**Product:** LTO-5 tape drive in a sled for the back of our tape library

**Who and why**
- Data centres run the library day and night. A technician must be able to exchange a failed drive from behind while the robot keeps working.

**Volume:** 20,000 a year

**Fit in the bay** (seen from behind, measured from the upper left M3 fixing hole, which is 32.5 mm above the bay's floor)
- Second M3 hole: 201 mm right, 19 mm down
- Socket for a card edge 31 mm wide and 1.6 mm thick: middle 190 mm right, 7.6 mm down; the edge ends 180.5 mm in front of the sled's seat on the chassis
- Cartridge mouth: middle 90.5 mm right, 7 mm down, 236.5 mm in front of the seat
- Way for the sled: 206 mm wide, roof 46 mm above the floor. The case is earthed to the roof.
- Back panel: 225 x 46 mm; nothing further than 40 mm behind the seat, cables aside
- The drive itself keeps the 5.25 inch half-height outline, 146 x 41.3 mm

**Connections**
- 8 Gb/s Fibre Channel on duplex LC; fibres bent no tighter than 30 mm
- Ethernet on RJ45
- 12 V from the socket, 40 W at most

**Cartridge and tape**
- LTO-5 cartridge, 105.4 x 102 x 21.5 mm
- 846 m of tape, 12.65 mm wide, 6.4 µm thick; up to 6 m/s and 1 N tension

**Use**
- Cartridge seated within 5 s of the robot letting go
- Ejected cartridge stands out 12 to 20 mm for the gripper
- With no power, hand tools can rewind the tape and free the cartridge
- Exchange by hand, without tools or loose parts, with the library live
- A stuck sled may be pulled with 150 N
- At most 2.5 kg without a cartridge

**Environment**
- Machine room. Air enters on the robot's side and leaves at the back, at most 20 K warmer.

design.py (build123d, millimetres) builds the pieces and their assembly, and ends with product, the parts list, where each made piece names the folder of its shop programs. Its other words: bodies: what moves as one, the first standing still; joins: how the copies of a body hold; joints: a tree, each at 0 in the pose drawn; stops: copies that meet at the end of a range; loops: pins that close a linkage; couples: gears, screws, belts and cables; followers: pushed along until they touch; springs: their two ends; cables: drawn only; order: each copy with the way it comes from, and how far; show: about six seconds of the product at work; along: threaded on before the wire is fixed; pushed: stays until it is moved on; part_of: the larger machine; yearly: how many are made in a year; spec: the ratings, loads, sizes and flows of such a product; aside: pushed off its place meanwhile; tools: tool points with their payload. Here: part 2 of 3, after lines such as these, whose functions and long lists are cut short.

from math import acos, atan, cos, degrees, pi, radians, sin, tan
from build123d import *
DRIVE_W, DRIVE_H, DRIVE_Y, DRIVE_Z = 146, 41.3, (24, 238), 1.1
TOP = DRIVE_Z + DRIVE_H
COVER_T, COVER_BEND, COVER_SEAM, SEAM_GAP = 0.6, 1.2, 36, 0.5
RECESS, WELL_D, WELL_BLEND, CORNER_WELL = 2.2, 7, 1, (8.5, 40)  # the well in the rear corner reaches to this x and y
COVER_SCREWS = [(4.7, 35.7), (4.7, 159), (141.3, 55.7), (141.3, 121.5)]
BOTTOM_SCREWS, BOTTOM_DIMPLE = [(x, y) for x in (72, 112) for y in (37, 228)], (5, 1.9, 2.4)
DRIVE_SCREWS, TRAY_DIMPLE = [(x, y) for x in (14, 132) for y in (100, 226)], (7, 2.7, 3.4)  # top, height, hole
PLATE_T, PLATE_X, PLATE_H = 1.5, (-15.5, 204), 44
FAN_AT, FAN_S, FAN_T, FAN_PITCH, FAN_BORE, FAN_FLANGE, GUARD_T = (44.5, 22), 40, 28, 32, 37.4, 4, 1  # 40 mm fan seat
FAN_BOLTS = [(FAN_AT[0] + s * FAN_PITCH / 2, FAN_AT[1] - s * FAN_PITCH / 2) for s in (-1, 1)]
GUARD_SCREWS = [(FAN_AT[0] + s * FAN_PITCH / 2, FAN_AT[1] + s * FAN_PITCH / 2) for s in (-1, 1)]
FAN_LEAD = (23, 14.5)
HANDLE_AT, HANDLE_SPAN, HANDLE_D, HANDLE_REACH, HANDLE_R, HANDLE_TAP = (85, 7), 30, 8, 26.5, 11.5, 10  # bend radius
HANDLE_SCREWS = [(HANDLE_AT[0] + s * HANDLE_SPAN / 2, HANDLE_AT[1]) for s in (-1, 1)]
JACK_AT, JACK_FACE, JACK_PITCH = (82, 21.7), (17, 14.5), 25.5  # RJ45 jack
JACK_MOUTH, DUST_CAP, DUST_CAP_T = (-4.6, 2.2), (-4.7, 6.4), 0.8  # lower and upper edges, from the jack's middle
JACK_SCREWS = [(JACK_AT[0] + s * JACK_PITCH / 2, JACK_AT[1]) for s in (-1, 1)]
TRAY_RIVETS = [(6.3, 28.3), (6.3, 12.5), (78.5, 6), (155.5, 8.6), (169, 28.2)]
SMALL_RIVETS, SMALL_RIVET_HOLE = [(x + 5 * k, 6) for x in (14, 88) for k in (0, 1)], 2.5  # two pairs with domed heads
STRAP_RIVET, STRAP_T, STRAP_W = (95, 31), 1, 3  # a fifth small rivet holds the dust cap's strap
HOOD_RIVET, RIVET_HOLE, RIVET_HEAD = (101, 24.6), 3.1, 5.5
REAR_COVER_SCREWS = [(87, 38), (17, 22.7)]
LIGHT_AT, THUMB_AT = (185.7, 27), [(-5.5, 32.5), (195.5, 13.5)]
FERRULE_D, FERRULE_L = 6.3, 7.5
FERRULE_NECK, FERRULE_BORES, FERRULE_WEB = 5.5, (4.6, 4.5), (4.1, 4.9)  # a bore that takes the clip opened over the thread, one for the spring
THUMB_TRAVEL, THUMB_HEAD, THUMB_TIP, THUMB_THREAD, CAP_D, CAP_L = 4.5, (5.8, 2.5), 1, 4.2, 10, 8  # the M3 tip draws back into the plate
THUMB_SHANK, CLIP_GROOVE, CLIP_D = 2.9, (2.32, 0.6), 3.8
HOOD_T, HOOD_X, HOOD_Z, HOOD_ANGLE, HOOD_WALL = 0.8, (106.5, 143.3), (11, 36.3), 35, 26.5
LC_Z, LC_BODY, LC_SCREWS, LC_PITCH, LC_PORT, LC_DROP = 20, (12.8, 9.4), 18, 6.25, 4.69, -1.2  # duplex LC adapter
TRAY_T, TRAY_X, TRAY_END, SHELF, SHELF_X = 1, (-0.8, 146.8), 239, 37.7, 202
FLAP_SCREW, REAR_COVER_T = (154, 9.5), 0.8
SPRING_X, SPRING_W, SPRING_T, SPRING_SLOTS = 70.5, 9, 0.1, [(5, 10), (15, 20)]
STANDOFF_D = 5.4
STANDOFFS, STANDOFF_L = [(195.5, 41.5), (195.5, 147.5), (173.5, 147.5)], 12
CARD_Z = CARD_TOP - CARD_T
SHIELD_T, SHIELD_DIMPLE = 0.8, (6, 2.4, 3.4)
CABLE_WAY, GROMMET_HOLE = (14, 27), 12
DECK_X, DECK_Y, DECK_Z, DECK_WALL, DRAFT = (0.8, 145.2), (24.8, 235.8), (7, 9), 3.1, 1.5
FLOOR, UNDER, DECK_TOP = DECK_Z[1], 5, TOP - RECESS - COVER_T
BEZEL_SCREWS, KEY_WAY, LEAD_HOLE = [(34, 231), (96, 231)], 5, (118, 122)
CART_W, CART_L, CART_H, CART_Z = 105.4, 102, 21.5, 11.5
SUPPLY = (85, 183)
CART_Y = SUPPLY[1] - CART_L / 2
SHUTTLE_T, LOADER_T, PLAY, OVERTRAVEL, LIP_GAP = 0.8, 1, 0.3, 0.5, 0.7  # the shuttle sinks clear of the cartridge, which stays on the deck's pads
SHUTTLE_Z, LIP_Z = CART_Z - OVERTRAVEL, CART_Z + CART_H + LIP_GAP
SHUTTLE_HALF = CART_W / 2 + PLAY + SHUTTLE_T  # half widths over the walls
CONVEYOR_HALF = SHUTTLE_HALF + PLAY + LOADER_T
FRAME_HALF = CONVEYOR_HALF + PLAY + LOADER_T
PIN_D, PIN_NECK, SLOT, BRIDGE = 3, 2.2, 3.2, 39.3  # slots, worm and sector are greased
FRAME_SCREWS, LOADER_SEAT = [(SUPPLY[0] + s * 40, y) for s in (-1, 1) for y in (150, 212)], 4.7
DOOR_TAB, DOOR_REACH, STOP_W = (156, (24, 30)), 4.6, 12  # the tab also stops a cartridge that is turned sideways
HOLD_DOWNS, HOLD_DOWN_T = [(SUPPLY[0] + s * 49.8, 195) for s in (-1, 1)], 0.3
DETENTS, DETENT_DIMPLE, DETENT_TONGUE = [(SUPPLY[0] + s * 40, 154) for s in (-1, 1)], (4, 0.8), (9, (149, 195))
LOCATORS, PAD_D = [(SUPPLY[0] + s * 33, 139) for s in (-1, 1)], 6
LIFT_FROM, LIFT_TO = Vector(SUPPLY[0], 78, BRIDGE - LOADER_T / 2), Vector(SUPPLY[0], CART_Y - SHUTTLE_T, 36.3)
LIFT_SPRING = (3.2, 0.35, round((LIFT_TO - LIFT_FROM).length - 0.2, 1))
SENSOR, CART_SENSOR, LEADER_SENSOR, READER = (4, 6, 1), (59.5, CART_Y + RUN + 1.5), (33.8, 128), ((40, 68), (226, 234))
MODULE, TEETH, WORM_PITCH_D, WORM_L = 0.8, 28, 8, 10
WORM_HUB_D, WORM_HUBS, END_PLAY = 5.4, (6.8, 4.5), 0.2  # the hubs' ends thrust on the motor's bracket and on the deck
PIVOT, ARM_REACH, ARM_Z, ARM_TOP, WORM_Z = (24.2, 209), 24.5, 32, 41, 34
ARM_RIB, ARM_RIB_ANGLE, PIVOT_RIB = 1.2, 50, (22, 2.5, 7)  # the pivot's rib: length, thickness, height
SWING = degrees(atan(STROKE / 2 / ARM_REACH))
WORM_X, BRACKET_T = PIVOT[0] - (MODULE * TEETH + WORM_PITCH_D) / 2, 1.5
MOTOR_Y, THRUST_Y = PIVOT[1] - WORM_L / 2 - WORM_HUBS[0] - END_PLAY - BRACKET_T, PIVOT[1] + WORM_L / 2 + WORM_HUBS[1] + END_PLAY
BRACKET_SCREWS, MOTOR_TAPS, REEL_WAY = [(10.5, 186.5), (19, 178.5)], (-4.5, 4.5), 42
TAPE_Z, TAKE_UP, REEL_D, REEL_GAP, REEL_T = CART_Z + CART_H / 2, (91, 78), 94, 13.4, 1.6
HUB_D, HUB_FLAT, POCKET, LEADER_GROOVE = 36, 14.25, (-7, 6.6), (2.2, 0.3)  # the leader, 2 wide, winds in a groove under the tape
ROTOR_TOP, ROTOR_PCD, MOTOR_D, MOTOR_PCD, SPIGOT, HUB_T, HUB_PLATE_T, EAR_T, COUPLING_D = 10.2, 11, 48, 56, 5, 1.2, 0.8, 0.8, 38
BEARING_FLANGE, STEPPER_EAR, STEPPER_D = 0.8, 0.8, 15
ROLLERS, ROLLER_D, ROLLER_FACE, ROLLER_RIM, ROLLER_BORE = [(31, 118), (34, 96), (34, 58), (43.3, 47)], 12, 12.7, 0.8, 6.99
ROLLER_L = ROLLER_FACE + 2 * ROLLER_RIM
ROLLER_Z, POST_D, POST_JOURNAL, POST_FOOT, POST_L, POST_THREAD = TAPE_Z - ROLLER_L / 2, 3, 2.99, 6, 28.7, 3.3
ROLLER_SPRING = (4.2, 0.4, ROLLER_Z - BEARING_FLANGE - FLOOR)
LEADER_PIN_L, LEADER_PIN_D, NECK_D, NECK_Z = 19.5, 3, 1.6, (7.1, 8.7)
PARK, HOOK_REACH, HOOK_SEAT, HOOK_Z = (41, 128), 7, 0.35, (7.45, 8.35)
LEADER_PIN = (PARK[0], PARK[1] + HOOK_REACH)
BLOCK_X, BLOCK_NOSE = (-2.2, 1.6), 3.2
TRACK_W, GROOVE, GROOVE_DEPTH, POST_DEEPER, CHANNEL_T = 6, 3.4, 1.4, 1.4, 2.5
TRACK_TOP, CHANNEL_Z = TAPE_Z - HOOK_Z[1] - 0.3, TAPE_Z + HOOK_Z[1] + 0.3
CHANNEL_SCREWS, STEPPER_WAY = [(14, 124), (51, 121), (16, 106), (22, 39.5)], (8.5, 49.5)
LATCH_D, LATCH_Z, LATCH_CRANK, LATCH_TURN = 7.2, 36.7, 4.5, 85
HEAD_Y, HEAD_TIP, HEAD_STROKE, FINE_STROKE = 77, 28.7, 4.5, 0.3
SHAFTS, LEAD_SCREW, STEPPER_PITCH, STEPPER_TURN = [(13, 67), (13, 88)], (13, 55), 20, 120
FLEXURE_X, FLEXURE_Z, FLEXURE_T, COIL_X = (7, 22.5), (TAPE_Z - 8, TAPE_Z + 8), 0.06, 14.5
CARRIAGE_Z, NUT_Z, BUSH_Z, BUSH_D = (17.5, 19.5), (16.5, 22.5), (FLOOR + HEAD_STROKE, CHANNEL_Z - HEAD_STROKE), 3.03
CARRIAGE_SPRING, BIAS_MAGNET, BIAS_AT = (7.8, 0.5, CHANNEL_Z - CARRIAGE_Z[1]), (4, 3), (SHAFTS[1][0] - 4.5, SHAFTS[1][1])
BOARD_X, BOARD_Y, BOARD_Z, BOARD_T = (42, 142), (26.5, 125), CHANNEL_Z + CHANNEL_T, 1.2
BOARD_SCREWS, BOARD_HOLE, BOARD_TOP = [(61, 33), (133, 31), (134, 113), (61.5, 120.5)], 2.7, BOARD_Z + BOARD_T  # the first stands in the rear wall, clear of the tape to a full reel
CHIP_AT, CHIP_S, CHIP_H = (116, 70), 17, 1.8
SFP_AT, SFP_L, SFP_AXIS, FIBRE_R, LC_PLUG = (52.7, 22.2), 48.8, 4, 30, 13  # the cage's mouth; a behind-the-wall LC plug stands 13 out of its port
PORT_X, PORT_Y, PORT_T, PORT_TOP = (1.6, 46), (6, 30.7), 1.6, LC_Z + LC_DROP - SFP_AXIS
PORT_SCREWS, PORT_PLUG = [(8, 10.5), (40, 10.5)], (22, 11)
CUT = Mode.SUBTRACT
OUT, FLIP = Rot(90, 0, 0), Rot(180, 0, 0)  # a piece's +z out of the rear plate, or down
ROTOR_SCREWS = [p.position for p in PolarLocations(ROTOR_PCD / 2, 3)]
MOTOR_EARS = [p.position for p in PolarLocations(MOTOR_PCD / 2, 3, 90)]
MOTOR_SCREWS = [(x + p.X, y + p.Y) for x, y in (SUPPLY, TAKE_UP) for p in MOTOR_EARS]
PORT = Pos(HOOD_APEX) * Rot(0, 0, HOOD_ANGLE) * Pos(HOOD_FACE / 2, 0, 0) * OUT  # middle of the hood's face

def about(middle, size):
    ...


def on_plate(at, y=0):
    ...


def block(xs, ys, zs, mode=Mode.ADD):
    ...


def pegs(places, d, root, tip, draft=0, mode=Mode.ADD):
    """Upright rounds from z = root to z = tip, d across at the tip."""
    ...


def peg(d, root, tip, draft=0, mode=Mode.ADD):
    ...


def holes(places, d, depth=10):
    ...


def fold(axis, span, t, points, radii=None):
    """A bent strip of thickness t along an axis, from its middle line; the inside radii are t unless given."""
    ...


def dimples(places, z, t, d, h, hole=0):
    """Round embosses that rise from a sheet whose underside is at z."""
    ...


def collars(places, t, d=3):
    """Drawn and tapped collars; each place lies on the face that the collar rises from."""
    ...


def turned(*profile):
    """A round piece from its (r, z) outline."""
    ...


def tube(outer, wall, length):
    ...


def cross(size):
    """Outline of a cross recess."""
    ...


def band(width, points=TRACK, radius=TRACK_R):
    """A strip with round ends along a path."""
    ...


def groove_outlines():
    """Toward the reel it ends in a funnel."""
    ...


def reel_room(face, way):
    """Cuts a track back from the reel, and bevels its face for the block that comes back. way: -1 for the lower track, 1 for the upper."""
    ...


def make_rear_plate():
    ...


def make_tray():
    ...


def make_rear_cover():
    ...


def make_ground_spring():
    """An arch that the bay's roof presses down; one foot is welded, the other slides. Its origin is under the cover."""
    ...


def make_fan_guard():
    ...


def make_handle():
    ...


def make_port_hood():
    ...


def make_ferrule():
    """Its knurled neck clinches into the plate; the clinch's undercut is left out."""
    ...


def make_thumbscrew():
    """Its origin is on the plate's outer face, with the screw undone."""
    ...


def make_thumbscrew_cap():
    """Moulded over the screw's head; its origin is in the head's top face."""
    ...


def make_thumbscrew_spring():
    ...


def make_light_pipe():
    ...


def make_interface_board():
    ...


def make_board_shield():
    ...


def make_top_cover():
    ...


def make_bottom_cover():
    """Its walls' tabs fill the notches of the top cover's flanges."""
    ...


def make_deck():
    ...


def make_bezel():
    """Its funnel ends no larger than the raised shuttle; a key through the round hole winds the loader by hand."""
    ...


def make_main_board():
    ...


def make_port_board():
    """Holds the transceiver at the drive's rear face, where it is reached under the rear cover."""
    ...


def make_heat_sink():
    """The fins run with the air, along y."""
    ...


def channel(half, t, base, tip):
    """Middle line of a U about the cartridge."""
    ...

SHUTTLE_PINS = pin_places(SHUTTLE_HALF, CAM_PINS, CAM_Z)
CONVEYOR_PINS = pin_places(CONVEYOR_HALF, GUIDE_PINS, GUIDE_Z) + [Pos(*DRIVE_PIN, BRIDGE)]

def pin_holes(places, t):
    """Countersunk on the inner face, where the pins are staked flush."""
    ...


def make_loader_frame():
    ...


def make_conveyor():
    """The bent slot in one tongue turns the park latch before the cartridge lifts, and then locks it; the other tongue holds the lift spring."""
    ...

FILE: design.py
def make_shuttle():
    t, (y, (z0, z1)), (width, (tip, root)) = SHUTTLE_T, DOOR_TAB, DETENT_TONGUE
    floor, lip = SHUTTLE_Z - t / 2, LIP_Z + t / 2
    walls = channel(SHUTTLE_HALF, t, floor, lip)
    left, sheet = walls[0][0], about(floor, t)
    with BuildPart() as shuttle:
        fold("y", (CART_Y + 4, 215), t, [(left + 6, lip), *walls, (walls[-1][0] - 6, lip)])
        block((0, DRIVE_W), (HOLD_DOWNS[0][1] - 21, HOLD_DOWNS[0][1]), (LIP_Z - 2 * t, BRIDGE), CUT)  # room over the hold-down springs
        for x, y0 in LOCATORS:  # open to the rear, round the pads and over the cartridge sensor
            block(about(x + (3.5 if x < SUPPLY[0] else -3.5), 15), (CART_Y, y0 + 4), sheet, CUT)
        fold("x", about(SUPPLY[0], STOP_W), t, [(CART_Y + 5, floor), (CART_Y - t / 2, floor), (CART_Y - t / 2, LIFT_TO.Z + 1.5)])  # back stop
        holes([on_plate((LIFT_TO.X, LIFT_TO.Z), CART_Y)], 1.2, 3)
        block(about(left, t), (y - DOOR_REACH - 1, y + 3 * t), (z0 - 1, z1 + 1), CUT)
        fold("z", (z0, z1), t, [(left, y + 3 * t), (left, y), (left + t / 2 + DOOR_REACH, y)])  # slides the cartridge's door open
        holes([(*SUPPLY, floor)], REEL_WAY)
        for x, _ in DETENTS:  # springy tongues, whose dimples catch in the cartridge's notches and draw it in
            block(about(x, width + 2.4), (tip - 1.2, root), sheet, CUT)
            block(about(x, width), (tip, root), sheet)
        dimples(DETENTS, SHUTTLE_Z - t, t, *DETENT_DIMPLE)
        pin_holes(SHUTTLE_PINS, t)
    return shuttle.part


def make_lift_spring():
    """Keeps the shuttle's pins at the ramps' top during the level run, and helps to lift the cartridge off the magnet."""
    return tube(*LIFT_SPRING)


def make_hold_down_spring():
    """Its foot is welded under the shuttle's lip; its crown presses the cartridge onto the detents, and then onto the deck's pads."""
    t, crown = HOLD_DOWN_T, HOLD_DOWN_T / 2 - LIP_GAP
    with BuildPart() as spring:
        fold("x", about(0, 4.5), t, [(8, -t / 2), (0, -t / 2), (-15, crown), (-17.5, crown + 0.6)], (20, 3))
    return spring.part


def pin_outline(half, sheet, proud=PLAY):
    """A neck that is staked into the sheet's countersink, and a round that reaches through the frame's slot."""
    neck, r, length = PIN_NECK / 2, PIN_D / 2, FRAME_HALF - half + proud
    return [(0, -sheet), (r, -sheet), (neck, r - neck - sheet), (neck, 0), (r, 0), (r, length - 0.2), (r - 0.2, length), (0, length)]


def make_cam_pin():
    return turned(*pin_outline(SHUTTLE_HALF, SHUTTLE_T, 2 * PLAY))


def make_conveyor_pin():
    return turned(*pin_outline(CONVEYOR_HALF, LOADER_T))


LOCATOR_OUTLINE = [(0, 0), (1.3, 0), (1.5, 0.4), (1.5, 8.3), (0.5, 9.5), (0, 9.5)]
PIVOT_OUTLINE = [(0, 0), (1.3, 0), (1.5, 0.4), (1.5, 15.8), (2.3, 15.8), (2.3, 16.9), (0, 16.9)]


def make_locating_pin():
    """Its cone finds the cartridge's hole from 1 off."""
    return turned(*LOCATOR_OUTLINE)


def make_pivot_pin():
    """Its head keeps the sector arm down."""
    return turned(*PIVOT_OUTLINE)


def make_sector_arm():
    """Its origin is on the pivot, under the hub; the arm points along +x."""
    pitch, top, plate = MODULE * TEETH / 2, ARM_TOP - ARM_Z, BRIDGE + 0.2 - ARM_Z
    root, tip, base = pitch - 1.25 * MODULE, pitch + MODULE, pitch * cos(radians(20))
    involute = lambda r: tan(acos(base / r)) - acos(base / r)
    half = lambda r: (pi * MODULE - 0.3) / 4 / pitch + involute(pitch) - involute(max(r, base))
    flank = lambda s: [(r * cos(half(r)), s * r * sin(half(r))) for r in (root, pitch, tip)]
    fan = [(0, 0), *[Vector(20, 0).rotate(Axis.Z, 180 + s * 4.5 * 360 / TEETH) for s in (-1, 0, 1)]]
    with BuildSketch(mode=Mode.PRIVATE) as tooth:
        with BuildLine():
            ThreePointArc(*flank(1))
            ThreePointArc(*flank(-1))
            Line(flank(1)[2], flank(-1)[2])
            Polyline(flank(1)[0], (root - 0.5, 0), flank(-1)[0])
        make_face()
    with BuildPart() as arm:
        with BuildSketch():
            Circle(root)
            Circle(root - 2.2, mode=CUT)
            Polygon(*fan, align=None, mode=Mode.INTERSECT)
            with PolarLocations(0, 9, 180 - 4 * 360 / TEETH, 9 * 360 / TEETH):
                add(tooth.sketch)
        extrude(amount=plate)
        with BuildSketch(Plane.XY.offset(plate)):
            Circle(tip + 0.1)
            Polygon(*fan, align=None, mode=Mode.INTERSECT)
            SlotCenterPoint((15.25, 0), (30.5, 0), 10)
            fillet(vertices().filter_by(lambda v: v.X < -1 and Vector(v).length < root), 3)
            SlotCenterPoint((ARM_REACH + 2.8, 0), (ARM_REACH - 0.5, 0), SLOT, mode=CUT)
        extrude(amount=top - plate)
        peg(7.4, plate, 0, 1)
        fillet(edges().filter_by(lambda e: e.is_closed).sort_by(Axis.Z)[-1], 0.6)
        with BuildSketch(Plane.XY.offset(plate)):  # three ribs tie the toothed rim to the hub
            with PolarLocations(root - 4.5, 3, 180 - ARM_RIB_ANGLE, 3 * ARM_RIB_ANGLE):
                Rectangle(6, ARM_RIB)
        extrude(amount=-plate, taper=0.5)
        peg(3.15, 0, top, mode=CUT)
        peg(5, top - 1.4, top, mode=CUT)
    return arm.part


WORM_LEAD, WORM_D, WORM_ROOT, WORM_TIP = pi * MODULE, WORM_PITCH_D + 2 * MODULE, WORM_PITCH_D - 2.5 * MODULE, 0.6
WORM_BORE, WORM_FLAT, WORM_SOCKET = 3.04, 1.02, (3.08, 3.5)  # for a 3 mm hex key

def make_worm():
    """One start, right-handed; the middle of a groove lies at +x where z = 0."""
    mouth = WORM_TIP / 2 + (WORM_D + 0.4 - WORM_ROOT) / 2 * tan(radians(20))
    with BuildPart(mode=Mode.PRIVATE) as groove:
        with BuildLine():
            Helix(WORM_LEAD, WORM_LEAD, WORM_PITCH_D / 2)
        with BuildSketch(Plane.XZ):
            Polygon((WORM_ROOT / 2, WORM_TIP / 2), (WORM_ROOT / 2, -WORM_TIP / 2), (WORM_D / 2 + 0.2, -mouth), (WORM_D / 2 + 0.2, mouth), align=None)
        sweep(is_frenet=True)
    with BuildPart() as worm:
        peg(WORM_D, -WORM_L / 2, WORM_L / 2)
        for k in range(-3, 3):
            add(Pos(0, 0, k * WORM_LEAD) * groove.part, mode=CUT)
        peg(WORM_HUB_D, -WORM_L / 2 - WORM_HUBS[0], WORM_L / 2 + WORM_HUBS[1])
        with BuildSketch():  # the D bore slides on the motor's shaft, which so takes no thrust
            Circle(WORM_BORE / 2)
            with Locations((0, WORM_FLAT + 1)):
                Rectangle(4, 2, mode=CUT)
        extrude(amount=2 * WORM_L, both=True, mode=CUT)
        with BuildSketch(Plane.XY.offset(WORM_L / 2 + WORM_HUBS[1])):
            RegularPolygon(WORM_SOCKET[0] / 2, 6, major_radius=False)
        extrude(amount=-WORM_SOCKET[1], mode=CUT)
    return worm.part


def make_motor_bracket():
    t, x0 = BRACKET_T, 4.5
    with BuildPart() as bracket:
        fold("x", (x0, 24.5), t, [(MOTOR_Y - 23, FLOOR + t / 2), (MOTOR_Y + t / 2, FLOOR + t / 2), (MOTOR_Y + t / 2, ARM_TOP)])
        with BuildSketch(Plane.XZ.offset(-MOTOR_Y - t)):
            Polygon((24.5, 16), (24.5, ARM_TOP), (2 * WORM_X - x0, ARM_TOP), (2 * WORM_X - x0, 30), align=None)
        extrude(amount=t, mode=CUT)
        block((1.3, x0), (MOTOR_Y, MOTOR_Y + t), (DECK_TOP - 7, DECK_TOP))  # tongue that takes the worm's thrust into the deck's wall
        holes([on_plate((WORM_X, WORM_Z), MOTOR_Y)], 4.2)
        holes([on_plate((WORM_X, WORM_Z + z), MOTOR_Y) for z in MOTOR_TAPS], 1.8)
        collars([Pos(*p, FLOOR) * FLIP for p in BRACKET_SCREWS], t)
    return bracket.part


# ---------------------------------------------------------------- drive: reels, tape path and head
def make_coupling():
    """Sixty face teeth take the cartridge's reel; the recess holds the magnet."""
    with BuildPart() as coupling:
        peg(COUPLING_D, 0, 2)
        peg(28.2, HUB_T, 2, mode=CUT)
        with BuildSketch(Plane.YZ.offset(15.5), mode=Mode.PRIVATE) as tooth:
            Polygon((-0.75, 2), (0.75, 2), (0.25, 2.9), (-0.25, 2.9), align=None)
        with PolarLocations(0, 60):
            add(extrude(tooth.sketch, 3.3, dir=(1, 0, 0), mode=Mode.PRIVATE))
        holes([(0, 0)], SPIGOT + 0.1)
        holes(ROTOR_SCREWS, 2.3)
    return coupling.part


REEL_LOW, REEL_HIGH, HUB_WALL, SLOT_ROOTS = *about(TAPE_Z - ROTOR_TOP, REEL_GAP), 1.8, (-28, 26)


def hub_outline(inset=0):
    """The hub's round, less the flat on which the leader block comes to lie."""
    with BuildSketch(mode=Mode.PRIVATE) as outline:
        Circle(HUB_D / 2 - inset)
        with Locations((HUB_FLAT - inset + HUB_D / 2, 0)):
            Rectangle(HUB_D, HUB_D, mode=CUT)
    return outline.sketch


def hub_hollow():
    with BuildPart(mode=Mode.PRIVATE) as hollow:
        extrude(Pos(0, 0, REEL_HIGH) * hub_outline(HUB_WALL), HUB_T - REEL_HIGH, taper=0.6)
        fillet(faces().sort_by(Axis.Z)[0].edges(), 0.6)
    return hollow.part


def flange_disc(outer, inner):
    """Between two heights; the rim is bevelled toward the tape. As the leader winds on, hooks and pin come in along an involute slot; a second one balances it."""
    r = HUB_D / 2 - LEADER_GROOVE[1]
    with BuildSketch(mode=Mode.PRIVATE) as slot:
        with BuildLine():
            a, b = [Spline(*[Vector(r, -r * radians(t)).rotate(Axis.Z, t + start) for t in range(20, 161, 20)]) for start in SLOT_ROOTS]
            Polyline(a @ 0, (HUB_FLAT, (a @ 0).Y + 0.5), (HUB_FLAT, (b @ 0).Y - 1.5), b @ 0)
            Polyline(a @ 1, (0, REEL_D), b @ 1)
        make_face()
    with BuildSketch(Plane.XY.offset(outer), mode=Mode.PRIVATE) as plan:
        Circle(REEL_D / 2 + 0.01)
        add([slot.sketch, Rot(0, 0, 180) * slot.sketch], mode=CUT)
        add(hub_outline())
        fillet(vertices().filter_by(lambda v: Vector(v).length > REEL_D / 2 - 1), 2.5)
    extrude(plan.sketch, inner - outer, dir=(0, 0, 1))
    add(turned((0, outer), (REEL_D / 2, outer), (REEL_D / 2, 0.3 * outer + 0.7 * inner), (REEL_D / 2 - 1.2, inner), (0, inner)), mode=Mode.INTERSECT)


def reel_moulding(stock=0):
    """The leader block fills the pocket and completes the hub's round. stock: what is left on the winding face, with draft."""
    with BuildPart(mode=Mode.PRIVATE) as hub:
        peg(HUB_D + 1, REEL_LOW - REEL_T, REEL_LOW)
        peg(HUB_D + 2 * stock, REEL_LOW, REEL_HIGH, 0.8 * bool(stock))
        with BuildSketch(Plane.XY.offset(REEL_LOW - REEL_T)):
            Polygon((HUB_FLAT, POCKET[0]), (HUB_FLAT + 6, POCKET[0] - 1), (HUB_FLAT + 6, POCKET[1] + 2), (HUB_FLAT, POCKET[1]), align=None)
        extrude(amount=REEL_T + REEL_GAP, taper=-0.55, mode=CUT)
    with BuildPart() as reel:
        flange_disc(REEL_LOW - REEL_T, REEL_LOW)
        add(hub.part)
        extrude(Pos(0, 0, REEL_LOW - REEL_T) * hub_outline(), REEL_T - REEL_LOW, taper=1)
        add(hub_hollow(), mode=CUT)
        holes([(0, 0)], SPIGOT + 0.1)
        holes(ROTOR_SCREWS, 2.3)
    return reel.part


def make_take_up_reel():
    """The winding face is milled to a true cylinder; the leader's groove passes under the pocket."""
    with BuildPart() as reel:
        add(reel_moulding())
        with BuildSketch(Plane.XY.offset(TAPE_Z - ROTOR_TOP)):
            Circle(HUB_D / 2 + 1)
            add(hub_outline() & Circle(HUB_D / 2 - LEADER_GROOVE[1], mode=Mode.PRIVATE), mode=CUT)
        extrude(amount=LEADER_GROOVE[0] / 2, both=True, mode=CUT)
    return reel.part


def make_hub_plate():
    """Spreads the three screws' load over the reel's floor."""
    with BuildPart() as plate:
        peg(ROTOR_PCD + 7, 0, HUB_PLATE_T)
        holes([(0, 0)], SPIGOT + 0.3)
        holes(ROTOR_SCREWS, 2.3)
    return plate.part


def make_reel_flange():
    with BuildPart() as flange:
        flange_disc(REEL_T, 0)
        extrude(hub_outline(HUB_WALL + 0.05) - hub_outline(HUB_WALL + 1.2), -1.2)
        holes([(0, 0)], 20)
    return flange.part


ROLLER_GROOVES = [ROLLER_L / 2 + 1.2 * k for k in range(-2, 3)]
ROLLER_FLANGE, ROLLER_GROOVE = ROLLER_D + 1.8, (0.5, 0.25)
ROLLER_STEP, ROLLER_LEAD_IN = ROLLER_D + 0.4, 0.6


def make_guide_roller():
    """Each flange's cone leads the tape in as it is threaded, and a square step under it guides the tape's edge."""
    flange = turned((0, 0), (ROLLER_FLANGE / 2, 0), (ROLLER_FLANGE / 2, ROLLER_RIM - ROLLER_LEAD_IN), (ROLLER_STEP / 2, ROLLER_RIM), (0, ROLLER_RIM))
    with BuildPart() as roller:
        peg(ROLLER_D, 0, ROLLER_L)
        add([flange, Pos(0, 0, ROLLER_L) * FLIP * flange])
        for z in ROLLER_GROOVES:  # the grooves bleed air from under the tape
            add(Pos(0, 0, z - ROLLER_GROOVE[0] / 2) * tube(ROLLER_D, ROLLER_GROOVE[1], ROLLER_GROOVE[0]), mode=CUT)
        peg(ROLLER_BORE, 0, ROLLER_L, mode=CUT)
    return roller.part


def make_roller_post():
    """Its foot is pressed into the deck; the nut on its M2.5 end slides the bearings on the journal, against a spring."""
    step, r, journal = POST_L - POST_THREAD, POST_D / 2, POST_JOURNAL / 2
    return turned((0, 0), (r - 0.2, 0), (r, 0.4), (r, POST_FOOT), (journal, POST_FOOT), (journal, step - 0.3), (1.25, step), (1.25, POST_L), (0, POST_L))


def make_roller_spring():
    return tube(*ROLLER_SPRING)


def make_threading_channel():
    """Upper track of the leader block and lid of the tape path; the guide shafts locate it, and its fence turns the air onto the main board."""
    top = CHANNEL_T
    with BuildPart() as guide:
        with BuildSketch():
            Polygon((4, 39.5), (8.5, 39.5), (8.5, 33.8), (56.5, 33.8), (56.5, 39), (60, 43), (60, 115), (56, 118), (56, PARK[1] + 3), (4, PARK[1] + 3), align=None)
            with Locations((14.1, HEAD_Y)):
                RectangleRounded(30, 8.4, 2, mode=CUT)
            for places, d in ((CHANNEL_SCREWS, 2.8), (SHAFTS[:1], 3.1), (ROLLERS, 8.6), ([STEPPER_WAY], 5), ([PARK], LATCH_D + 0.15)):
                with Locations(*places):
                    Circle(d / 2, mode=CUT)
            with Locations(SHAFTS[1]):
                SlotOverall(3.6, 3.1, rotation=90, mode=CUT)
        extrude(amount=top)
        with BuildSketch(Plane.XY.offset(top)):
            SlotCenterPoint((21.5, 43.5), (37.5, 43.5), 1.6)
        extrude(amount=TOP - COVER_T - 0.4 - BOARD_Z, taper=1)
        pegs([PARK], LATCH_D + 4, top, LATCH_Z - CHANNEL_Z, 1)
        block((0, BOARD_X[1]), (PARK[1] + 3, CART_Y + 4), (0, 10), CUT)
        pegs([PARK], LATCH_D + 0.15, LATCH_Z - CHANNEL_Z, top, 0.55, CUT)
        for outline in groove_outlines():
            extrude(outline, GROOVE_DEPTH, mode=CUT)
        reel_room(0, 1)
        with BuildSketch():  # the funnel is open above, where the leader pin's end comes in
            add(groove_outlines()[1])
            with Locations(TAKE_UP):
                Circle(REEL_D / 2 + 4, mode=Mode.INTERSECT)
        extrude(amount=top, mode=CUT)
    return guide.part


def make_leader_block():
    """Swings on two round posts, which run in the tracks ahead of the leader pin's own ends. Two hooks take the pin's necks from the side,
    and the pull seats it behind their lips. The leader is looped round a spindle on the posts' axis; the back is a piece of the hub's round."""
    (back, face), seat, (z0, z1), neck = BLOCK_X, HOOK_REACH + HOOK_SEAT, HOOK_Z, NECK_D / 2 + 0.1
    with BuildSketch(mode=Mode.PRIVATE) as plate:
        Circle(BLOCK_NOSE)
        with Locations((0, seat / 2)):
            Rectangle(2 * BLOCK_NOSE, seat)
        with Locations((0, seat)):
            Circle(-back)
        with Locations(((back + face) / 2, 0)):
            Rectangle(face - back, 30, mode=Mode.INTERSECT)
        with Locations((-0.05, seat)):
            Circle(neck, mode=CUT)
            Polygon((-neck, 0), (-neck, -0.9), (-0.3, -1.6), (2, -2.6), (2, 1.2), (1.15, 0.48), (0.4, 0.8), align=None, mode=CUT)
    with BuildPart() as leader:
        with BuildSketch():
            add(plate.sketch)
            with Locations((HUB_FLAT + face, (seat + LEADER_PIN_D / 2 - BLOCK_NOSE) / 2)):
                Circle(HUB_D / 2, mode=Mode.INTERSECT)
            with Locations((0, HOOK_REACH + 1)):
                Rectangle(6, 2 + LEADER_PIN_D + 0.8, mode=CUT)
        extrude(amount=z0, both=True)
        block((-3, 3), (-BLOCK_NOSE, 1.3), about(0, LEADER_GROOVE[0]), CUT)
        peg(1.4, *about(0, LEADER_GROOVE[0]))
        for z in (z0, -z1):
            extrude(Pos(0, 0, z) * plate.sketch, z1 - z0, dir=(0, 0, 1))
        peg(LEADER_PIN_D, z1, LEADER_PIN_L / 2)
        peg(LEADER_PIN_D, -z1, -LEADER_PIN_L / 2 - POST_DEEPER)
    return leader.part


def make_park_latch():
    """A turntable in the upper track, on the parked block's axis: its two cheeks swing the hooks onto the leader pin and off it. Its origin is under the crank."""
    track, top = CHANNEL_Z - LATCH_Z, BRIDGE - LOADER_T - 0.3 - LATCH_Z
    with BuildPart() as latch:
        with BuildSketch():
            Circle(LATCH_D / 2 + 0.9)
            with Locations((0, CART_Y - PARK[1] + 0.9)):  # clear of the cartridge
                Rectangle(LATCH_D, 2, mode=CUT)
            SlotCenterPoint((LATCH_CRANK / 2, 0), (LATCH_CRANK, 0), 4)
        extrude(amount=top)
        pegs([(LATCH_CRANK, 0)], PIN_D - 0.04, top, top + 1.8, 0.6)
        peg(LATCH_D - 0.03, 0, track - 1.3, 0.55)
        block(about(0, GROOVE), about(0, 10), (track, track + GROOVE_DEPTH), CUT)
        for xs, ys in (((BLOCK_X[0] - 0.1, BLOCK_X[1] + 0.1), about(0, 10)), (about(0, 10), (2.3, 5)), (about(0, 10), (-5, -2.3))):
            block(xs, ys, (track - 2, track), CUT)
        peg(3.8, top, track + GROOVE_DEPTH + 1.5, 1, CUT)
    return latch.part


def flexure_holes(x):
    for z, inward in zip(FLEXURE_Z, (1, -1)):
        pegs([(x, HEAD_Y)], 1.7, z, z + 6 * inward, 0.6, CUT)


def make_head_carriage():
    """A spring presses it onto the lead screw's flanks and cocks its bush on the shaft; a magnet draws its slot against the second shaft."""
    (z0, z1), (x, y) = CARRIAGE_Z, LEAD_SCREW
    with BuildPart() as carriage:
        with BuildSketch(Plane.XY.offset(z0)):
            SlotCenterPoint((x, (y + SHAFTS[1][1]) / 2), SHAFTS[1], 8)
            SlotCenterPoint(((FLEXURE_X[0] + COIL_X) / 2, HEAD_Y), (COIL_X, HEAD_Y), 5.4)
            with Locations((COIL_X, HEAD_Y)):
                Circle(4.2)
        extrude(amount=z1 - z0)
        for places, d, (low, high) in ((SHAFTS[:1], 6.4, BUSH_Z), ([(FLEXURE_X[0], HEAD_Y)], 4.6, FLEXURE_Z), ([LEAD_SCREW], 6.4, NUT_Z)):
            pegs(places, d, z0, low, 1)
            pegs(places, d, z1, high, 1)
        pegs([BIAS_AT], BIAS_MAGNET[0] + 2.2, z0, z0 + 1 + BIAS_MAGNET[1])
        pegs([BIAS_AT], BIAS_MAGNET[0] + 0.06, z0 + 1, z0 + 1 + BIAS_MAGNET[1], mode=CUT)
        pegs(SHAFTS[:1], BUSH_D, *BUSH_Z, mode=CUT)
        pegs([LEAD_SCREW], 3, *NUT_Z, mode=CUT)
        flexure_holes(FLEXURE_X[0])
        with BuildSketch(Plane.XY.offset(z0)):  # slot for the anti-rotation shaft
            with Locations(SHAFTS[1]):
                SlotOverall(4.2, 3.1, rotation=90)
        extrude(amount=5, mode=CUT)
    return carriage.part


def make_carriage_spring():
    return tube(*CARRIAGE_SPRING)


HOLDER_ARM = (FLEXURE_Z[1] - 3, FLEXURE_Z[1] - 1.2)


def make_head_holder():
    x, (z0, z1) = FLEXURE_X[1], HOLDER_ARM
    with BuildPart() as holder:
        with BuildSketch(Plane.XY.offset(z0)):
            with Locations((x, HEAD_Y)):
                Rectangle(5, 6)
        extrude(amount=FLEXURE_Z[0] - z0, taper=0.5)
        block(about(x, 5), about(HEAD_Y, 6), (z0, FLEXURE_Z[1]))
        block((COIL_X - 3.5, x), about(HEAD_Y, 6), HOLDER_ARM)
        flexure_holes(x)
    return holder.part


def make_flexure():
    span = FLEXURE_X[1] - FLEXURE_X[0]
    with BuildPart() as leaf:
        with BuildSketch():
            RectangleRounded(span + 4.6, 7, 1)
            RectangleRounded(span - 6, 4, 1, mode=CUT)
            with GridLocations(span, 0, 2, 1):
                Circle(1.15, mode=CUT)
        extrude(amount=FLEXURE_T)
    return leaf.part


# ---------------------------------------------------------------- bought parts
PAN_HEADS = {1.6: (3.2, 1.3), 2: (4, 1.6), 2.2: (4.2, 1.8), 2.5: (5, 2.1), 3: (5.6, 2.4), 4: (8, 3.1)}


def make_pan_screw(d, length):
    head, h = PAN_HEADS[d]
    with BuildPart() as screw:
        peg(head, 0, h)
        fillet(edges().sort_by(Axis.Z)[-1], 0.55 * h)
        peg(d, 0, -length)
        with BuildSketch(Plane.XY.offset(h)):
            Polygon(*cross(d), align=None)
        extrude(amount=-0.6 * h, mode=CUT)
    return screw.part


def make_guard_screw():
    with BuildPart() as screw:
        add(turned((0, -9), (1, -9), (1.8, -7.5), (1.8, -GUARD_T), (2.8, 0), (0, 0)))
        with BuildSketch():
            Polygon(*cross(3.2), align=None)
        extrude(amount=-1.2, mode=CUT)
    return screw.part


def make_socket_screw():
    with BuildPart() as screw:
        add(turned((0, -4), (1, -4), (1, 0), (1.9, 0), (1.9, 1.8), (1.7, 2), (0, 2)))
        with BuildSketch(Plane.XY.offset(2)):
            RegularPolygon(0.75, 6, major_radius=False)
        extrude(amount=-1.1, mode=CUT)
    return screw.part


def make_nut():
    with BuildPart() as nut:
        with BuildSketch():
            RegularPolygon(2.5, 6, major_radius=False)
            Circle(1.25, mode=CUT)
        extrude(amount=2)
    return nut.part


def make_rivet(grip):
    sink = (RIVET_HEAD - 3) / 2 / tan(radians(60))
    return turned((0.9, 0), (RIVET_HEAD / 2, 0), (1.5, -sink), (1.5, -grip), (2.1, -grip), (2.1, -grip - 1.2), (1.5, -grip - 2.8), (0, -grip - 2.8), (0, -1.5), (0.9, -1.5))


def make_small_rivet():
    grip = PLATE_T + TRAY_T
    with BuildPart() as rivet:
        add(turned((0.75, 0.7), (2.3, 0.7), (2.3, 0), (1.2, 0), (1.2, -grip), (1.7, -grip), (1.7, -grip - 1), (1.2, -grip - 2.3), (0, -grip - 2.3), (0, -1.2), (0.75, -1.2)))
        fillet(faces().sort_by(Axis.Z)[-1].outer_wire().edges(), 0.6)
    return rivet.part


def make_dowel(length):
    return turned((0, 0), (1.2, 0), (1.5, 0.3), (1.5, length - 0.3), (1.2, length), (0, length))


def make_standoff():
    r, clinch = STANDOFF_D / 2, STANDOFF_D / 2 + 0.045
    return turned((0, 0.4), (1, 0), (clinch, 0), (clinch, TRAY_T), (r, TRAY_T), (r, STANDOFF_L), (1.5, STANDOFF_L), (1.5, STANDOFF_L - 8), (0, STANDOFF_L - 8))


def make_lead_bush():
    return turned((1, 0), (1.54, 0), (1.54, -PLATE_T), (2.4, -PLATE_T), (2.4, -PLATE_T - 0.8), (1, -PLATE_T - 0.8))


def make_grommet(panel):
    with BuildPart() as grommet:
        for z in (0, -panel - 2):
            peg(GROMMET_HOLE + 4, z, z + 2)
        fillet(edges().filter_by(GeomType.CIRCLE), 0.8)
        peg(GROMMET_HOLE, 0, -panel)
        holes([(0, 0)], GROMMET_HOLE - 4)
    return grommet.part


def make_clip():
    with BuildPart() as clip:
        add(tube(CLIP_D, (CLIP_D - CLIP_GROOVE[0]) / 2, CLIP_GROOVE[1]))
        block((0, 3), about(0, 0.3), (0, CLIP_GROOVE[1]), CUT)
    return clip.part


def make_fan_frame():
    """The inlet lies on z = 0, the struts at the outlet."""
    with BuildPart() as frame:
        with BuildSketch(Plane.XY, Plane.XY.offset(FAN_T - FAN_FLANGE)):
            RectangleRounded(FAN_S, FAN_S, 3)
        extrude(amount=FAN_FLANGE)
        with BuildSketch():
            Circle(FAN_S / 2 + 0.8)
            with PolarLocations(0, 2, 45, 180):
                Rectangle(53.5, 1.4)
            with GridLocations(FAN_PITCH, FAN_PITCH, 2, 2):
                Circle(1.9, mode=CUT)
                Rectangle(8, 8, mode=CUT)
            with GridLocations(FAN_S - 1.2, FAN_S - 14, 2, 2):
                Rectangle(1.2, 2)
            Circle(FAN_S / 2 + 0.5)
            with PolarLocations(FAN_PITCH / 2**0.5, 2, 135):
                Circle(2.8)
            Rectangle(FAN_S, FAN_S, mode=Mode.INTERSECT)
        extrude(amount=FAN_T)
        peg(FAN_BORE, 0, FAN_T, mode=CUT)
        peg(23, FAN_T - 3, FAN_T)
        with Locations((0, 0, FAN_T - 1.5)), PolarLocations(15, 4):
            Box(9, 1.5, 3)
        peg(3, 8, FAN_T - 3)
        pegs([p.position for p in GridLocations(FAN_PITCH, FAN_PITCH, 2, 2)], 3.2, 0, FAN_T, mode=CUT)
    return frame.part


def make_fan_rotor():
    with BuildPart() as rotor:
        with PolarLocations(14, 5), Locations(Pos(0, 0, 12) * Rot(35, 0, 0)):
            Box(12, 0.8, 20)
        peg(FAN_BORE - 1.2, 0, FAN_T, mode=Mode.INTERSECT)
        peg(23, 2, FAN_T - 3.4)
        peg(3.06, 8, FAN_T, mode=CUT)
    return rotor.part

def make_jack():
    """RJ45, latch up: a mouth of 11.9 x 6.8 with latch slots of 6.3 and 4.06, and a lamp's window in each upper corner; z = 0 is the ears' face."""
    (low, high), catch = JACK_MOUTH, PLATE_T - 2.4
    with BuildPart() as jack:
        block(about(0, JACK_FACE[0]), about(0, JACK_FACE[1]), (-15.5, PLATE_T))
        with BuildSketch():
            SlotCenterToCenter(JACK_PITCH, 5.4)
        extrude(amount=-5)
        pegs([(s * JACK_PITCH / 2, 0) for s in (-1, 1)], 3, 0, -5, mode=CUT)
        block(about(0, 11.9), JACK_MOUTH, (catch - 6.5, PLATE_T), CUT)
        block(about(0, 6.3), (high, high + 1.6), (catch, PLATE_T), CUT)
        block(about(0, 4.06), (high, high + 3.2), (catch, PLATE_T), CUT)
        block(about(0, 6.3), (high - 2.4, high + 3.2), (catch - 8.8, catch), CUT)
        for width, bottom in ((12.6, low - 0.4), (15.6, high + 2)):  # the shield's rim stands round the cap and the lamps
            block(about(0, width), (bottom, DUST_CAP[1] + 0.3), (PLATE_T - DUST_CAP_T, PLATE_T), CUT)
    return jack.part


def make_dust_cap():
    """Its face is flush with the jack's shield. Its strap lies on the plate, with slack in its corner, and ends in a riveted eyelet."""
    x, y = STRAP_RIVET[0] - JACK_AT[0], STRAP_RIVET[1] - JACK_AT[1]
    with BuildPart() as cap:
        block(about(0, 12), DUST_CAP, (-DUST_CAP_T, 0))
        chamfer(edges().group_by(Axis.Z)[-1], 0.4)
        block(about(0, 12), about(sum(JACK_MOUTH) / 2, 6.9), (-7, -DUST_CAP_T))
        extrude(band(STRAP_W, [(-4, 2), (-4, y), (x, y)], 2.5), STRAP_T, dir=(0, 0, 1))
        pegs([(x, y)], 7, 0, STRAP_T)
        holes([(x, y)], SMALL_RIVET_HOLE)
    return cap.part


def make_lc_adapter():
    """Duplex LC: ports of 4.69, 6.25 apart, sleeves 9.9 behind the catch; z = 0 is the flange's face."""
    with BuildPart() as adapter:
        block(about(0, LC_BODY[0]), about(0, LC_BODY[1]), (-15, 12))
        block(about(0, LC_SCREWS + 4), about(0, LC_BODY[1]), (-3, 0))
        pegs([(s * LC_SCREWS / 2, 0) for s in (-1, 1)], 2, 0, -3, mode=CUT)
        for x in about(0, LC_PITCH):
            for mouth, window, catch in (((-0.4, 12), (2, 8.4), (8.4, 12)), ((-15, -2.6), (-11.4, -5), (-15, -11.4))):
                block(about(x, LC_PORT), about(LC_DROP, LC_PORT), mouth, CUT)
                block(about(x, 4.4), (1, 3.6), window, CUT)
                block(about(x, 2.6), (1, 3.6), catch, CUT)
            block(about(x, 4.4), (1, LC_BODY[1]), (10.5, 12), CUT)
            pegs([(x, LC_DROP)], 2.8, -5, 2)
            pegs([(x, LC_DROP)], 1.25, -5, 2, mode=CUT)
    return adapter.part


def make_reel_motor():
    """Flat brushless motor; z = 0 is its ears' seat."""
    with BuildPart() as motor:
        peg(MOTOR_D, -2.7, 3.7)
        peg(24.6, 1.4, 3.7, mode=CUT)
        with BuildSketch(Plane.XY.offset(-EAR_T)), PolarLocations(MOTOR_PCD / 2 - 4, 3, 90):
            SlotCenterToCenter(8, 6)
        extrude(amount=EAR_T)
        holes(MOTOR_EARS, 2.8)
        peg(SPIGOT + 0.06, -2.7, 1.4, mode=CUT)
    return motor.part


def make_reel_rotor():
    """Its shaft has a socket for a 2.5 mm hex key."""
    top = ROTOR_TOP - UNDER
    with BuildPart() as rotor:
        peg(24, 1.6, top)
        peg(SPIGOT, -2.5, top + HUB_T)
        pegs(ROTOR_SCREWS, 2, 1.6, top, mode=CUT)
        with BuildSketch(Plane.XY.offset(-2.5)):
            RegularPolygon(1.28, 6, major_radius=False)
        extrude(amount=3, mode=CUT)
    return rotor.part


def make_load_motor():
    with BuildPart() as motor:
        block(about(0, 12), about(0, 10), (-9, 0))
        with BuildSketch():
            Circle(6)
            Rectangle(13, 10, mode=Mode.INTERSECT)
        extrude(amount=-24)
        peg(4, 0, 0.8)
        peg(3.06, -4, 0.8, mode=CUT)
        pegs([(x, 0) for x in MOTOR_TAPS], 1.6, 0, -2.5, mode=CUT)
        block(about(0, 12), about(0, 10), (-27, -26))  # the encoder's board and magnet
        peg(5, -24, -29)
        peg(7.6, -29, -32)
    return motor.part


def make_load_shaft():
    with BuildPart() as shaft:
        peg(3, -4, 10)
        block(about(0, 3), (1, 2), (1, 10), CUT)
    return shaft.part


def make_stepper():
    with BuildPart() as motor:
        peg(STEPPER_D, -6.8, STEPPER_EAR)
        with BuildSketch():
            SlotCenterToCenter(STEPPER_PITCH, 4.4)
        extrude(amount=STEPPER_EAR)
        holes([(s * STEPPER_PITCH / 2, 0) for s in (-1, 1)], 2.3)
        peg(3.06, -5, STEPPER_EAR, mode=CUT)
    return motor.part


def make_head():
    """Two thin-film modules on their beam, glued to the holder."""
    with BuildPart() as head:
        with BuildSketch():
            Polygon((0, 1.2), (-0.6, 3), (FLEXURE_X[1] + 2.5 - HEAD_TIP, 3), (FLEXURE_X[1] + 2.5 - HEAD_TIP, -3), (-0.6, -3), (0, -1.2), align=None)
        extrude(amount=11, both=True)
    return head.part


def make_voice_coil_magnet():
    return turned((0, 0), (4, 0), (4, 6), (3.2, 6), (3.2, 1), (2, 1), (2, 6), (0, 6))


def make_bearing_inner():
    return turned((1.5, 0), (2.15, 0), (2.15, 0.9), (2.9, 0.9), (2.9, 2.1), (2.15, 2.1), (2.15, 3), (1.5, 3))


def make_bearing_outer():
    return turned((2.95, 0), (4.05, 0), (4.05, BEARING_FLANGE), (3.5, BEARING_FLANGE), (3.5, 3), (2.95, 3), (2.2, 2.7), (2.2, 2.12), (2.92, 2.12), (2.92, 0.88), (2.2, 0.88), (2.2, 0.3))


def make_transceiver():
    """SFP module, 13.55 x 8.55, in its cage; the mouth faces -y. The cage's pins, which pass through the board, are left out."""
    with BuildPart() as sfp:
        block(about(0, 14.4), (0, SFP_L), (0, 9.2))
        block(about(0, 13.55), (-9, 0), (0.3, 8.85))
        for x in about(0, LC_PITCH):
            block(about(x, LC_PORT), (-9, 1), about(SFP_AXIS, LC_PORT), CUT)
    return sfp.part


def make_cartridge():
    """With its door open; the tape, the reel and the clips in the leader pin's seats are left out."""
    x, y = LEADER_PIN
    with BuildPart() as shell:
        block(about(SUPPLY[0], CART_W), about(SUPPLY[1], CART_L), (CART_Z, CART_Z + CART_H))
        chamfer(edges(), 1)
        block((0, x + 5), (CART_Y, y + 5), about(TAPE_Z, CART_H - 1.6), CUT)
        block((0, SUPPLY[0] - CART_W / 2 + DOOR_REACH), (CART_Y, DOOR_TAB[0] + SHUTTLE_T), about(TAPE_Z, CART_H - 3), CUT)
        for s in (-1, 1):
            pegs([LEADER_PIN], LEADER_PIN_D + 1.8, TAPE_Z + s * (CART_H / 2 - 0.8), TAPE_Z + s * 9.25)
        with BuildSketch(Plane.XY.offset(TAPE_Z)):
            SlotCenterPoint((x, y - 2), LEADER_PIN, LEADER_PIN_D + 0.1)
        extrude(amount=LEADER_PIN_L / 2 + 0.2, both=True, mode=CUT)
        pegs([SUPPLY], 44, CART_Z, CART_Z + 3.2, mode=CUT)
        pegs(LOCATORS, 3.3, CART_Z, CART_Z + 4, mode=CUT)
        for x, y in DETENTS:  # the loading notches
            block(about(x, 8), about(y, 5.8), (CART_Z, CART_Z + 2), CUT)
    return shell.part


def make_leader_pin():
    """Its middle is drawn with the tape's clip on."""
    with BuildPart() as pin:
        peg(LEADER_PIN_D, *about(0, LEADER_PIN_L))
        for z in (NECK_Z[0], -NECK_Z[1]):
            add(Pos(0, 0, z) * tube(LEADER_PIN_D + 1, (LEADER_PIN_D + 1 - NECK_D) / 2, NECK_Z[1] - NECK_Z[0]), mode=CUT)
    return pin.part


if __name__ == "__main__":
    m2, m25, m3, m3_short = make_pan_screw(2, 4), make_pan_screw(2.5, 5), make_pan_screw(3, 6), make_pan_screw(3, 5)
    m16, m4, fan_bolt, tapping = make_pan_screw(1.6, 3), make_pan_screw(4, 10), make_pan_screw(3, 32), make_pan_screw(2.2, 4.5)
    guard_screw, socket_screw, nut, rivet, standoff, clip = make_guard_screw(), make_socket_screw(), make_nut(), make_rivet(PLATE_T + TRAY_T), make_standoff(), make_clip()
    ferrule, thumbscrew, cap = make_ferrule(), make_thumbscrew(), make_thumbscrew_cap()
    thumb_spring, roller_spring = make_thumbscrew_spring(), make_roller_spring()
    cam_pin, guide_pin, locator, hold_down = make_cam_pin(), make_conveyor_pin(), make_locating_pin(), make_hold_down_spring()
    reel_motor, reel_rotor, roller, post, flexure = make_reel_motor(), make_reel_rotor(), make_guide_roller(), make_roller_post(), make_flexure()
    inner, outer, shaft = make_bearing_inner(), make_bearing_outer(), make_dowel(30)
    bearings = [Pos(*p) * end for p in ROLLERS for end in (Pos(0, 0, ROLLER_Z - BEARING_FLANGE), Pos(0, 0, ROLLER_Z + ROLLER_L + BEARING_FLANGE) * FLIP)]
    fan, reel = on_plate(FAN_AT), Pos(*TAKE_UP, ROTOR_TOP)
    motor = on_plate((WORM_X, WORM_Z), MOTOR_Y) * FLIP * Rot(0, 0, 90)
    mesh = FLIP * Rot(0, 0, -SWING * TEETH)  # turns the worm's groove onto the sector's tooth
    sensor = Box(*SENSOR, align=(Align.CENTER, Align.CENTER, Align.MIN))
    assembly = Compound(children=[
        Pos() * make_tray(),  # Tray-1
        Pos() * make_rear_plate(),  # Rear plate-1
        *[on_plate(p) * rivet for p in TRAY_RIVETS],  # Rivet
        *[place * make_small_rivet() for place in [on_plate(p) for p in SMALL_RIVETS] + [on_plate(STRAP_RIVET, -STRAP_T)]],  # Small rivet
        Pos() * make_port_hood(),  # Port hood-1
        on_plate(HOOD_RIVET) * make_rivet(PLATE_T + HOOD_T),  # Hood rivet-1
        PORT * Pos(0, 0, -HOOD_T) * make_lc_adapter(),  # LC adapter-1
        *[PORT * Pos(s * LC_SCREWS / 2, 0) * socket_screw for s in (-1, 1)],  # Adapter screw
        on_plate(JACK_AT, PLATE_T) * make_jack(),  # Ethernet jack-1
        on_plate(JACK_AT) * make_dust_cap(),  # Dust cap-1
        *[on_plate(p) * m3 for p in JACK_SCREWS],  # Jack screw
        on_plate(HANDLE_AT) * make_handle(),  # Handle-1
        *[on_plate(p, PLATE_T + TRAY_T) * FLIP * m4 for p in HANDLE_SCREWS],  # Handle screw
        fan * make_fan_frame(),  # Fan frame-1
        fan * make_fan_rotor(),  # Fan rotor-1
        on_plate(FAN_AT, -FAN_T) * make_fan_guard(),  # Fan guard-1
        *[on_plate(p, -FAN_T - GUARD_T) * guard_screw for p in GUARD_SCREWS],  # Guard screw
        *[on_plate(p, -FAN_T - GUARD_T) * fan_bolt for p in FAN_BOLTS],  # Fan screw
        *[on_plate(p) * ferrule for p in THUMB_AT],  # Ferrule
        *[on_plate(p, -FERRULE_WEB[1]) * thumb_spring for p in THUMB_AT],  # Thumbscrew spring
        *[on_plate(p) * thumbscrew for p in THUMB_AT],  # Thumbscrew
        *[on_plate(p, -FERRULE_L - THUMB_TRAVEL - THUMB_HEAD[1]) * cap for p in THUMB_AT],  # Thumbscrew cap
        *[on_plate(p, CLIP_GROOVE[1] - FERRULE_WEB[0]) * clip for p in THUMB_AT],  # Clip
        on_plate(LIGHT_AT) * make_light_pipe(),  # Light pipe-1
        on_plate(FAN_LEAD) * make_lead_bush(),  # Lead bush-1
        Pos() * make_rear_cover(),  # Rear cover-1
        Pos(SPRING_X, (SPRING_SLOTS[0][0] + SPRING_SLOTS[1][1]) / 2, TOP - REAR_COVER_T) * make_ground_spring(),  # Ground spring-1
        *[place * make_pan_screw(3, 4) for place in [Pos(*FLAP_SCREW, SHELF + REAR_COVER_T)] + [on_plate(p) for p in REAR_COVER_SCREWS]],  # Rear cover screw
        Pos(TRAY_X[1] - TRAY_T / 2, *CABLE_WAY) * Rot(0, -90, 0) * make_grommet(TRAY_T),  # Tray grommet-1
        *[Pos(*p, SHELF) * FLIP * standoff for p in STANDOFFS],  # Standoff
        Pos(0, 0, CARD_Z) * make_interface_board(),  # Interface board-1
        Pos() * make_board_shield(),  # Board shield-1
        *[Pos(*p, CARD_Z - SHIELD_T) * FLIP * m3 for p in STANDOFFS],  # Shield screw
        *[Pos(*p, TRAY_DIMPLE[1]) * FLIP * m3 for p in DRIVE_SCREWS],  # Drive screw
        Pos() * make_deck(),  # Deck-1
        Pos(*LEAD_HOLE, FLOOR) * make_grommet(FLOOR - DECK_Z[0]),  # Deck grommet-1
        Pos() * make_top_cover(),  # Top cover-1
        *[Pos(*p, TOP - RECESS) * m25 for p in COVER_SCREWS],  # Top cover screw
        Pos() * make_bottom_cover(),  # Bottom cover-1
        *[Pos(*p, DRIVE_Z + BOTTOM_DIMPLE[1]) * FLIP * m2 for p in BOTTOM_SCREWS],  # Bottom cover screw
        Pos() * make_bezel(),  # Bezel-1
        *[Pos(*p, UNDER - 1.4) * FLIP * m2 for p in BEZEL_SCREWS],  # Bezel screw
        Pos(0, 0, BOARD_Z) * make_main_board(),  # Main board-1
        Pos(*CHIP_AT, BOARD_TOP + CHIP_H / 2) * Box(CHIP_S, CHIP_S, CHIP_H),  # Controller chip-1
        Pos(*CHIP_AT, BOARD_TOP + CHIP_H) * make_heat_sink(),  # Heat sink-1
        *[Pos(*p, BOARD_TOP) * m25 for p in BOARD_SCREWS],  # Board screw
        Pos(0, 0, PORT_TOP - PORT_T) * make_port_board(),  # Port board-1
        Pos(*SFP_AT, PORT_TOP) * Rot(0, 0, 90) * make_transceiver(),  # Transceiver-1
        *[Pos(*p, PORT_TOP) * m25 for p in PORT_SCREWS],  # Port board screw
        *[Pos(*p, FLOOR) * sensor for p in (CART_SENSOR, LEADER_SENSOR)],  # Sensor
        Pos(READER[0][0], READER[1][0], FLOOR) * Box(*[b - a for a, b in READER], 2, align=Align.MIN),  # Cartridge reader-1
        Pos() * make_loader_frame(),  # Loader frame-1
        Pos() * make_conveyor(),  # Conveyor-1
        Pos() * make_shuttle(),  # Shuttle-1
        *[Pos(*p, LIP_Z) * hold_down for p in HOLD_DOWNS],  # Hold-down spring
        Plane(LIFT_FROM, z_dir=LIFT_TO - LIFT_FROM).location * Pos(0, 0, 0.1) * make_lift_spring(),  # Lift spring-1

        *[place * cam_pin for place in SHUTTLE_PINS],  # Cam pin
        *[place * guide_pin for place in CONVEYOR_PINS],  # Conveyor pin
        *[Pos(*p, LOADER_SEAT) * FLIP * m3_short for p in FRAME_SCREWS],  # Loader screw
        *[Pos(*p, LOADER_SEAT) * FLIP * m3 for p in BRACKET_SCREWS],  # Bracket screw

        *[Pos(*p, CART_Z - 7) * locator for p in LOCATORS],  # Locating pin
        Pos() * make_cartridge(),  # Cartridge-1
        Pos(*LEADER_PIN, TAPE_Z) * make_leader_pin(),  # Leader pin-1
        Pos(*PIVOT, ARM_Z - 8) * make_pivot_pin(),  # Pivot pin-1
        Pos(*PIVOT, ARM_Z) * Rot(0, 0, -SWING) * make_sector_arm(),  # Sector arm-1
        Pos() * make_motor_bracket(),  # Motor bracket-1
        motor * make_load_motor(),  # Load motor-1
        on_plate((WORM_X, WORM_Z), MOTOR_Y) * mesh * make_load_shaft(),  # Load motor shaft-1
        on_plate((WORM_X, WORM_Z), PIVOT[1]) * mesh * make_worm(),  # Worm-1
        *[motor * Pos(x, 0, BRACKET_T) * m16 for x in MOTOR_TAPS],  # Load motor screw
        *[Pos(*p, UNDER) * reel_motor for p in (SUPPLY, TAKE_UP)],  # Reel motor
        Pos(*SUPPLY, UNDER) * reel_rotor,  # Reel motor rotor-1
        reel * Pos(0, 0, UNDER - ROTOR_TOP) * reel_rotor,  # Reel motor rotor-2
        *[Pos(*p, UNDER - EAR_T) * FLIP * make_pan_screw(2.5, 4) for p in MOTOR_SCREWS],  # Reel motor screw
        Pos(*SUPPLY, ROTOR_TOP) * make_coupling(),  # Coupling-1
        Pos(*SUPPLY, ROTOR_TOP + HUB_T) * tube(28, 5, 1.5),  # Coupling magnet-1
        reel * make_take_up_reel(),  # Take-up reel-1
        reel * Pos(0, 0, REEL_HIGH) * make_reel_flange(),  # Reel flange-1
        reel * Pos(0, 0, HUB_T) * make_hub_plate(),  # Hub plate-1
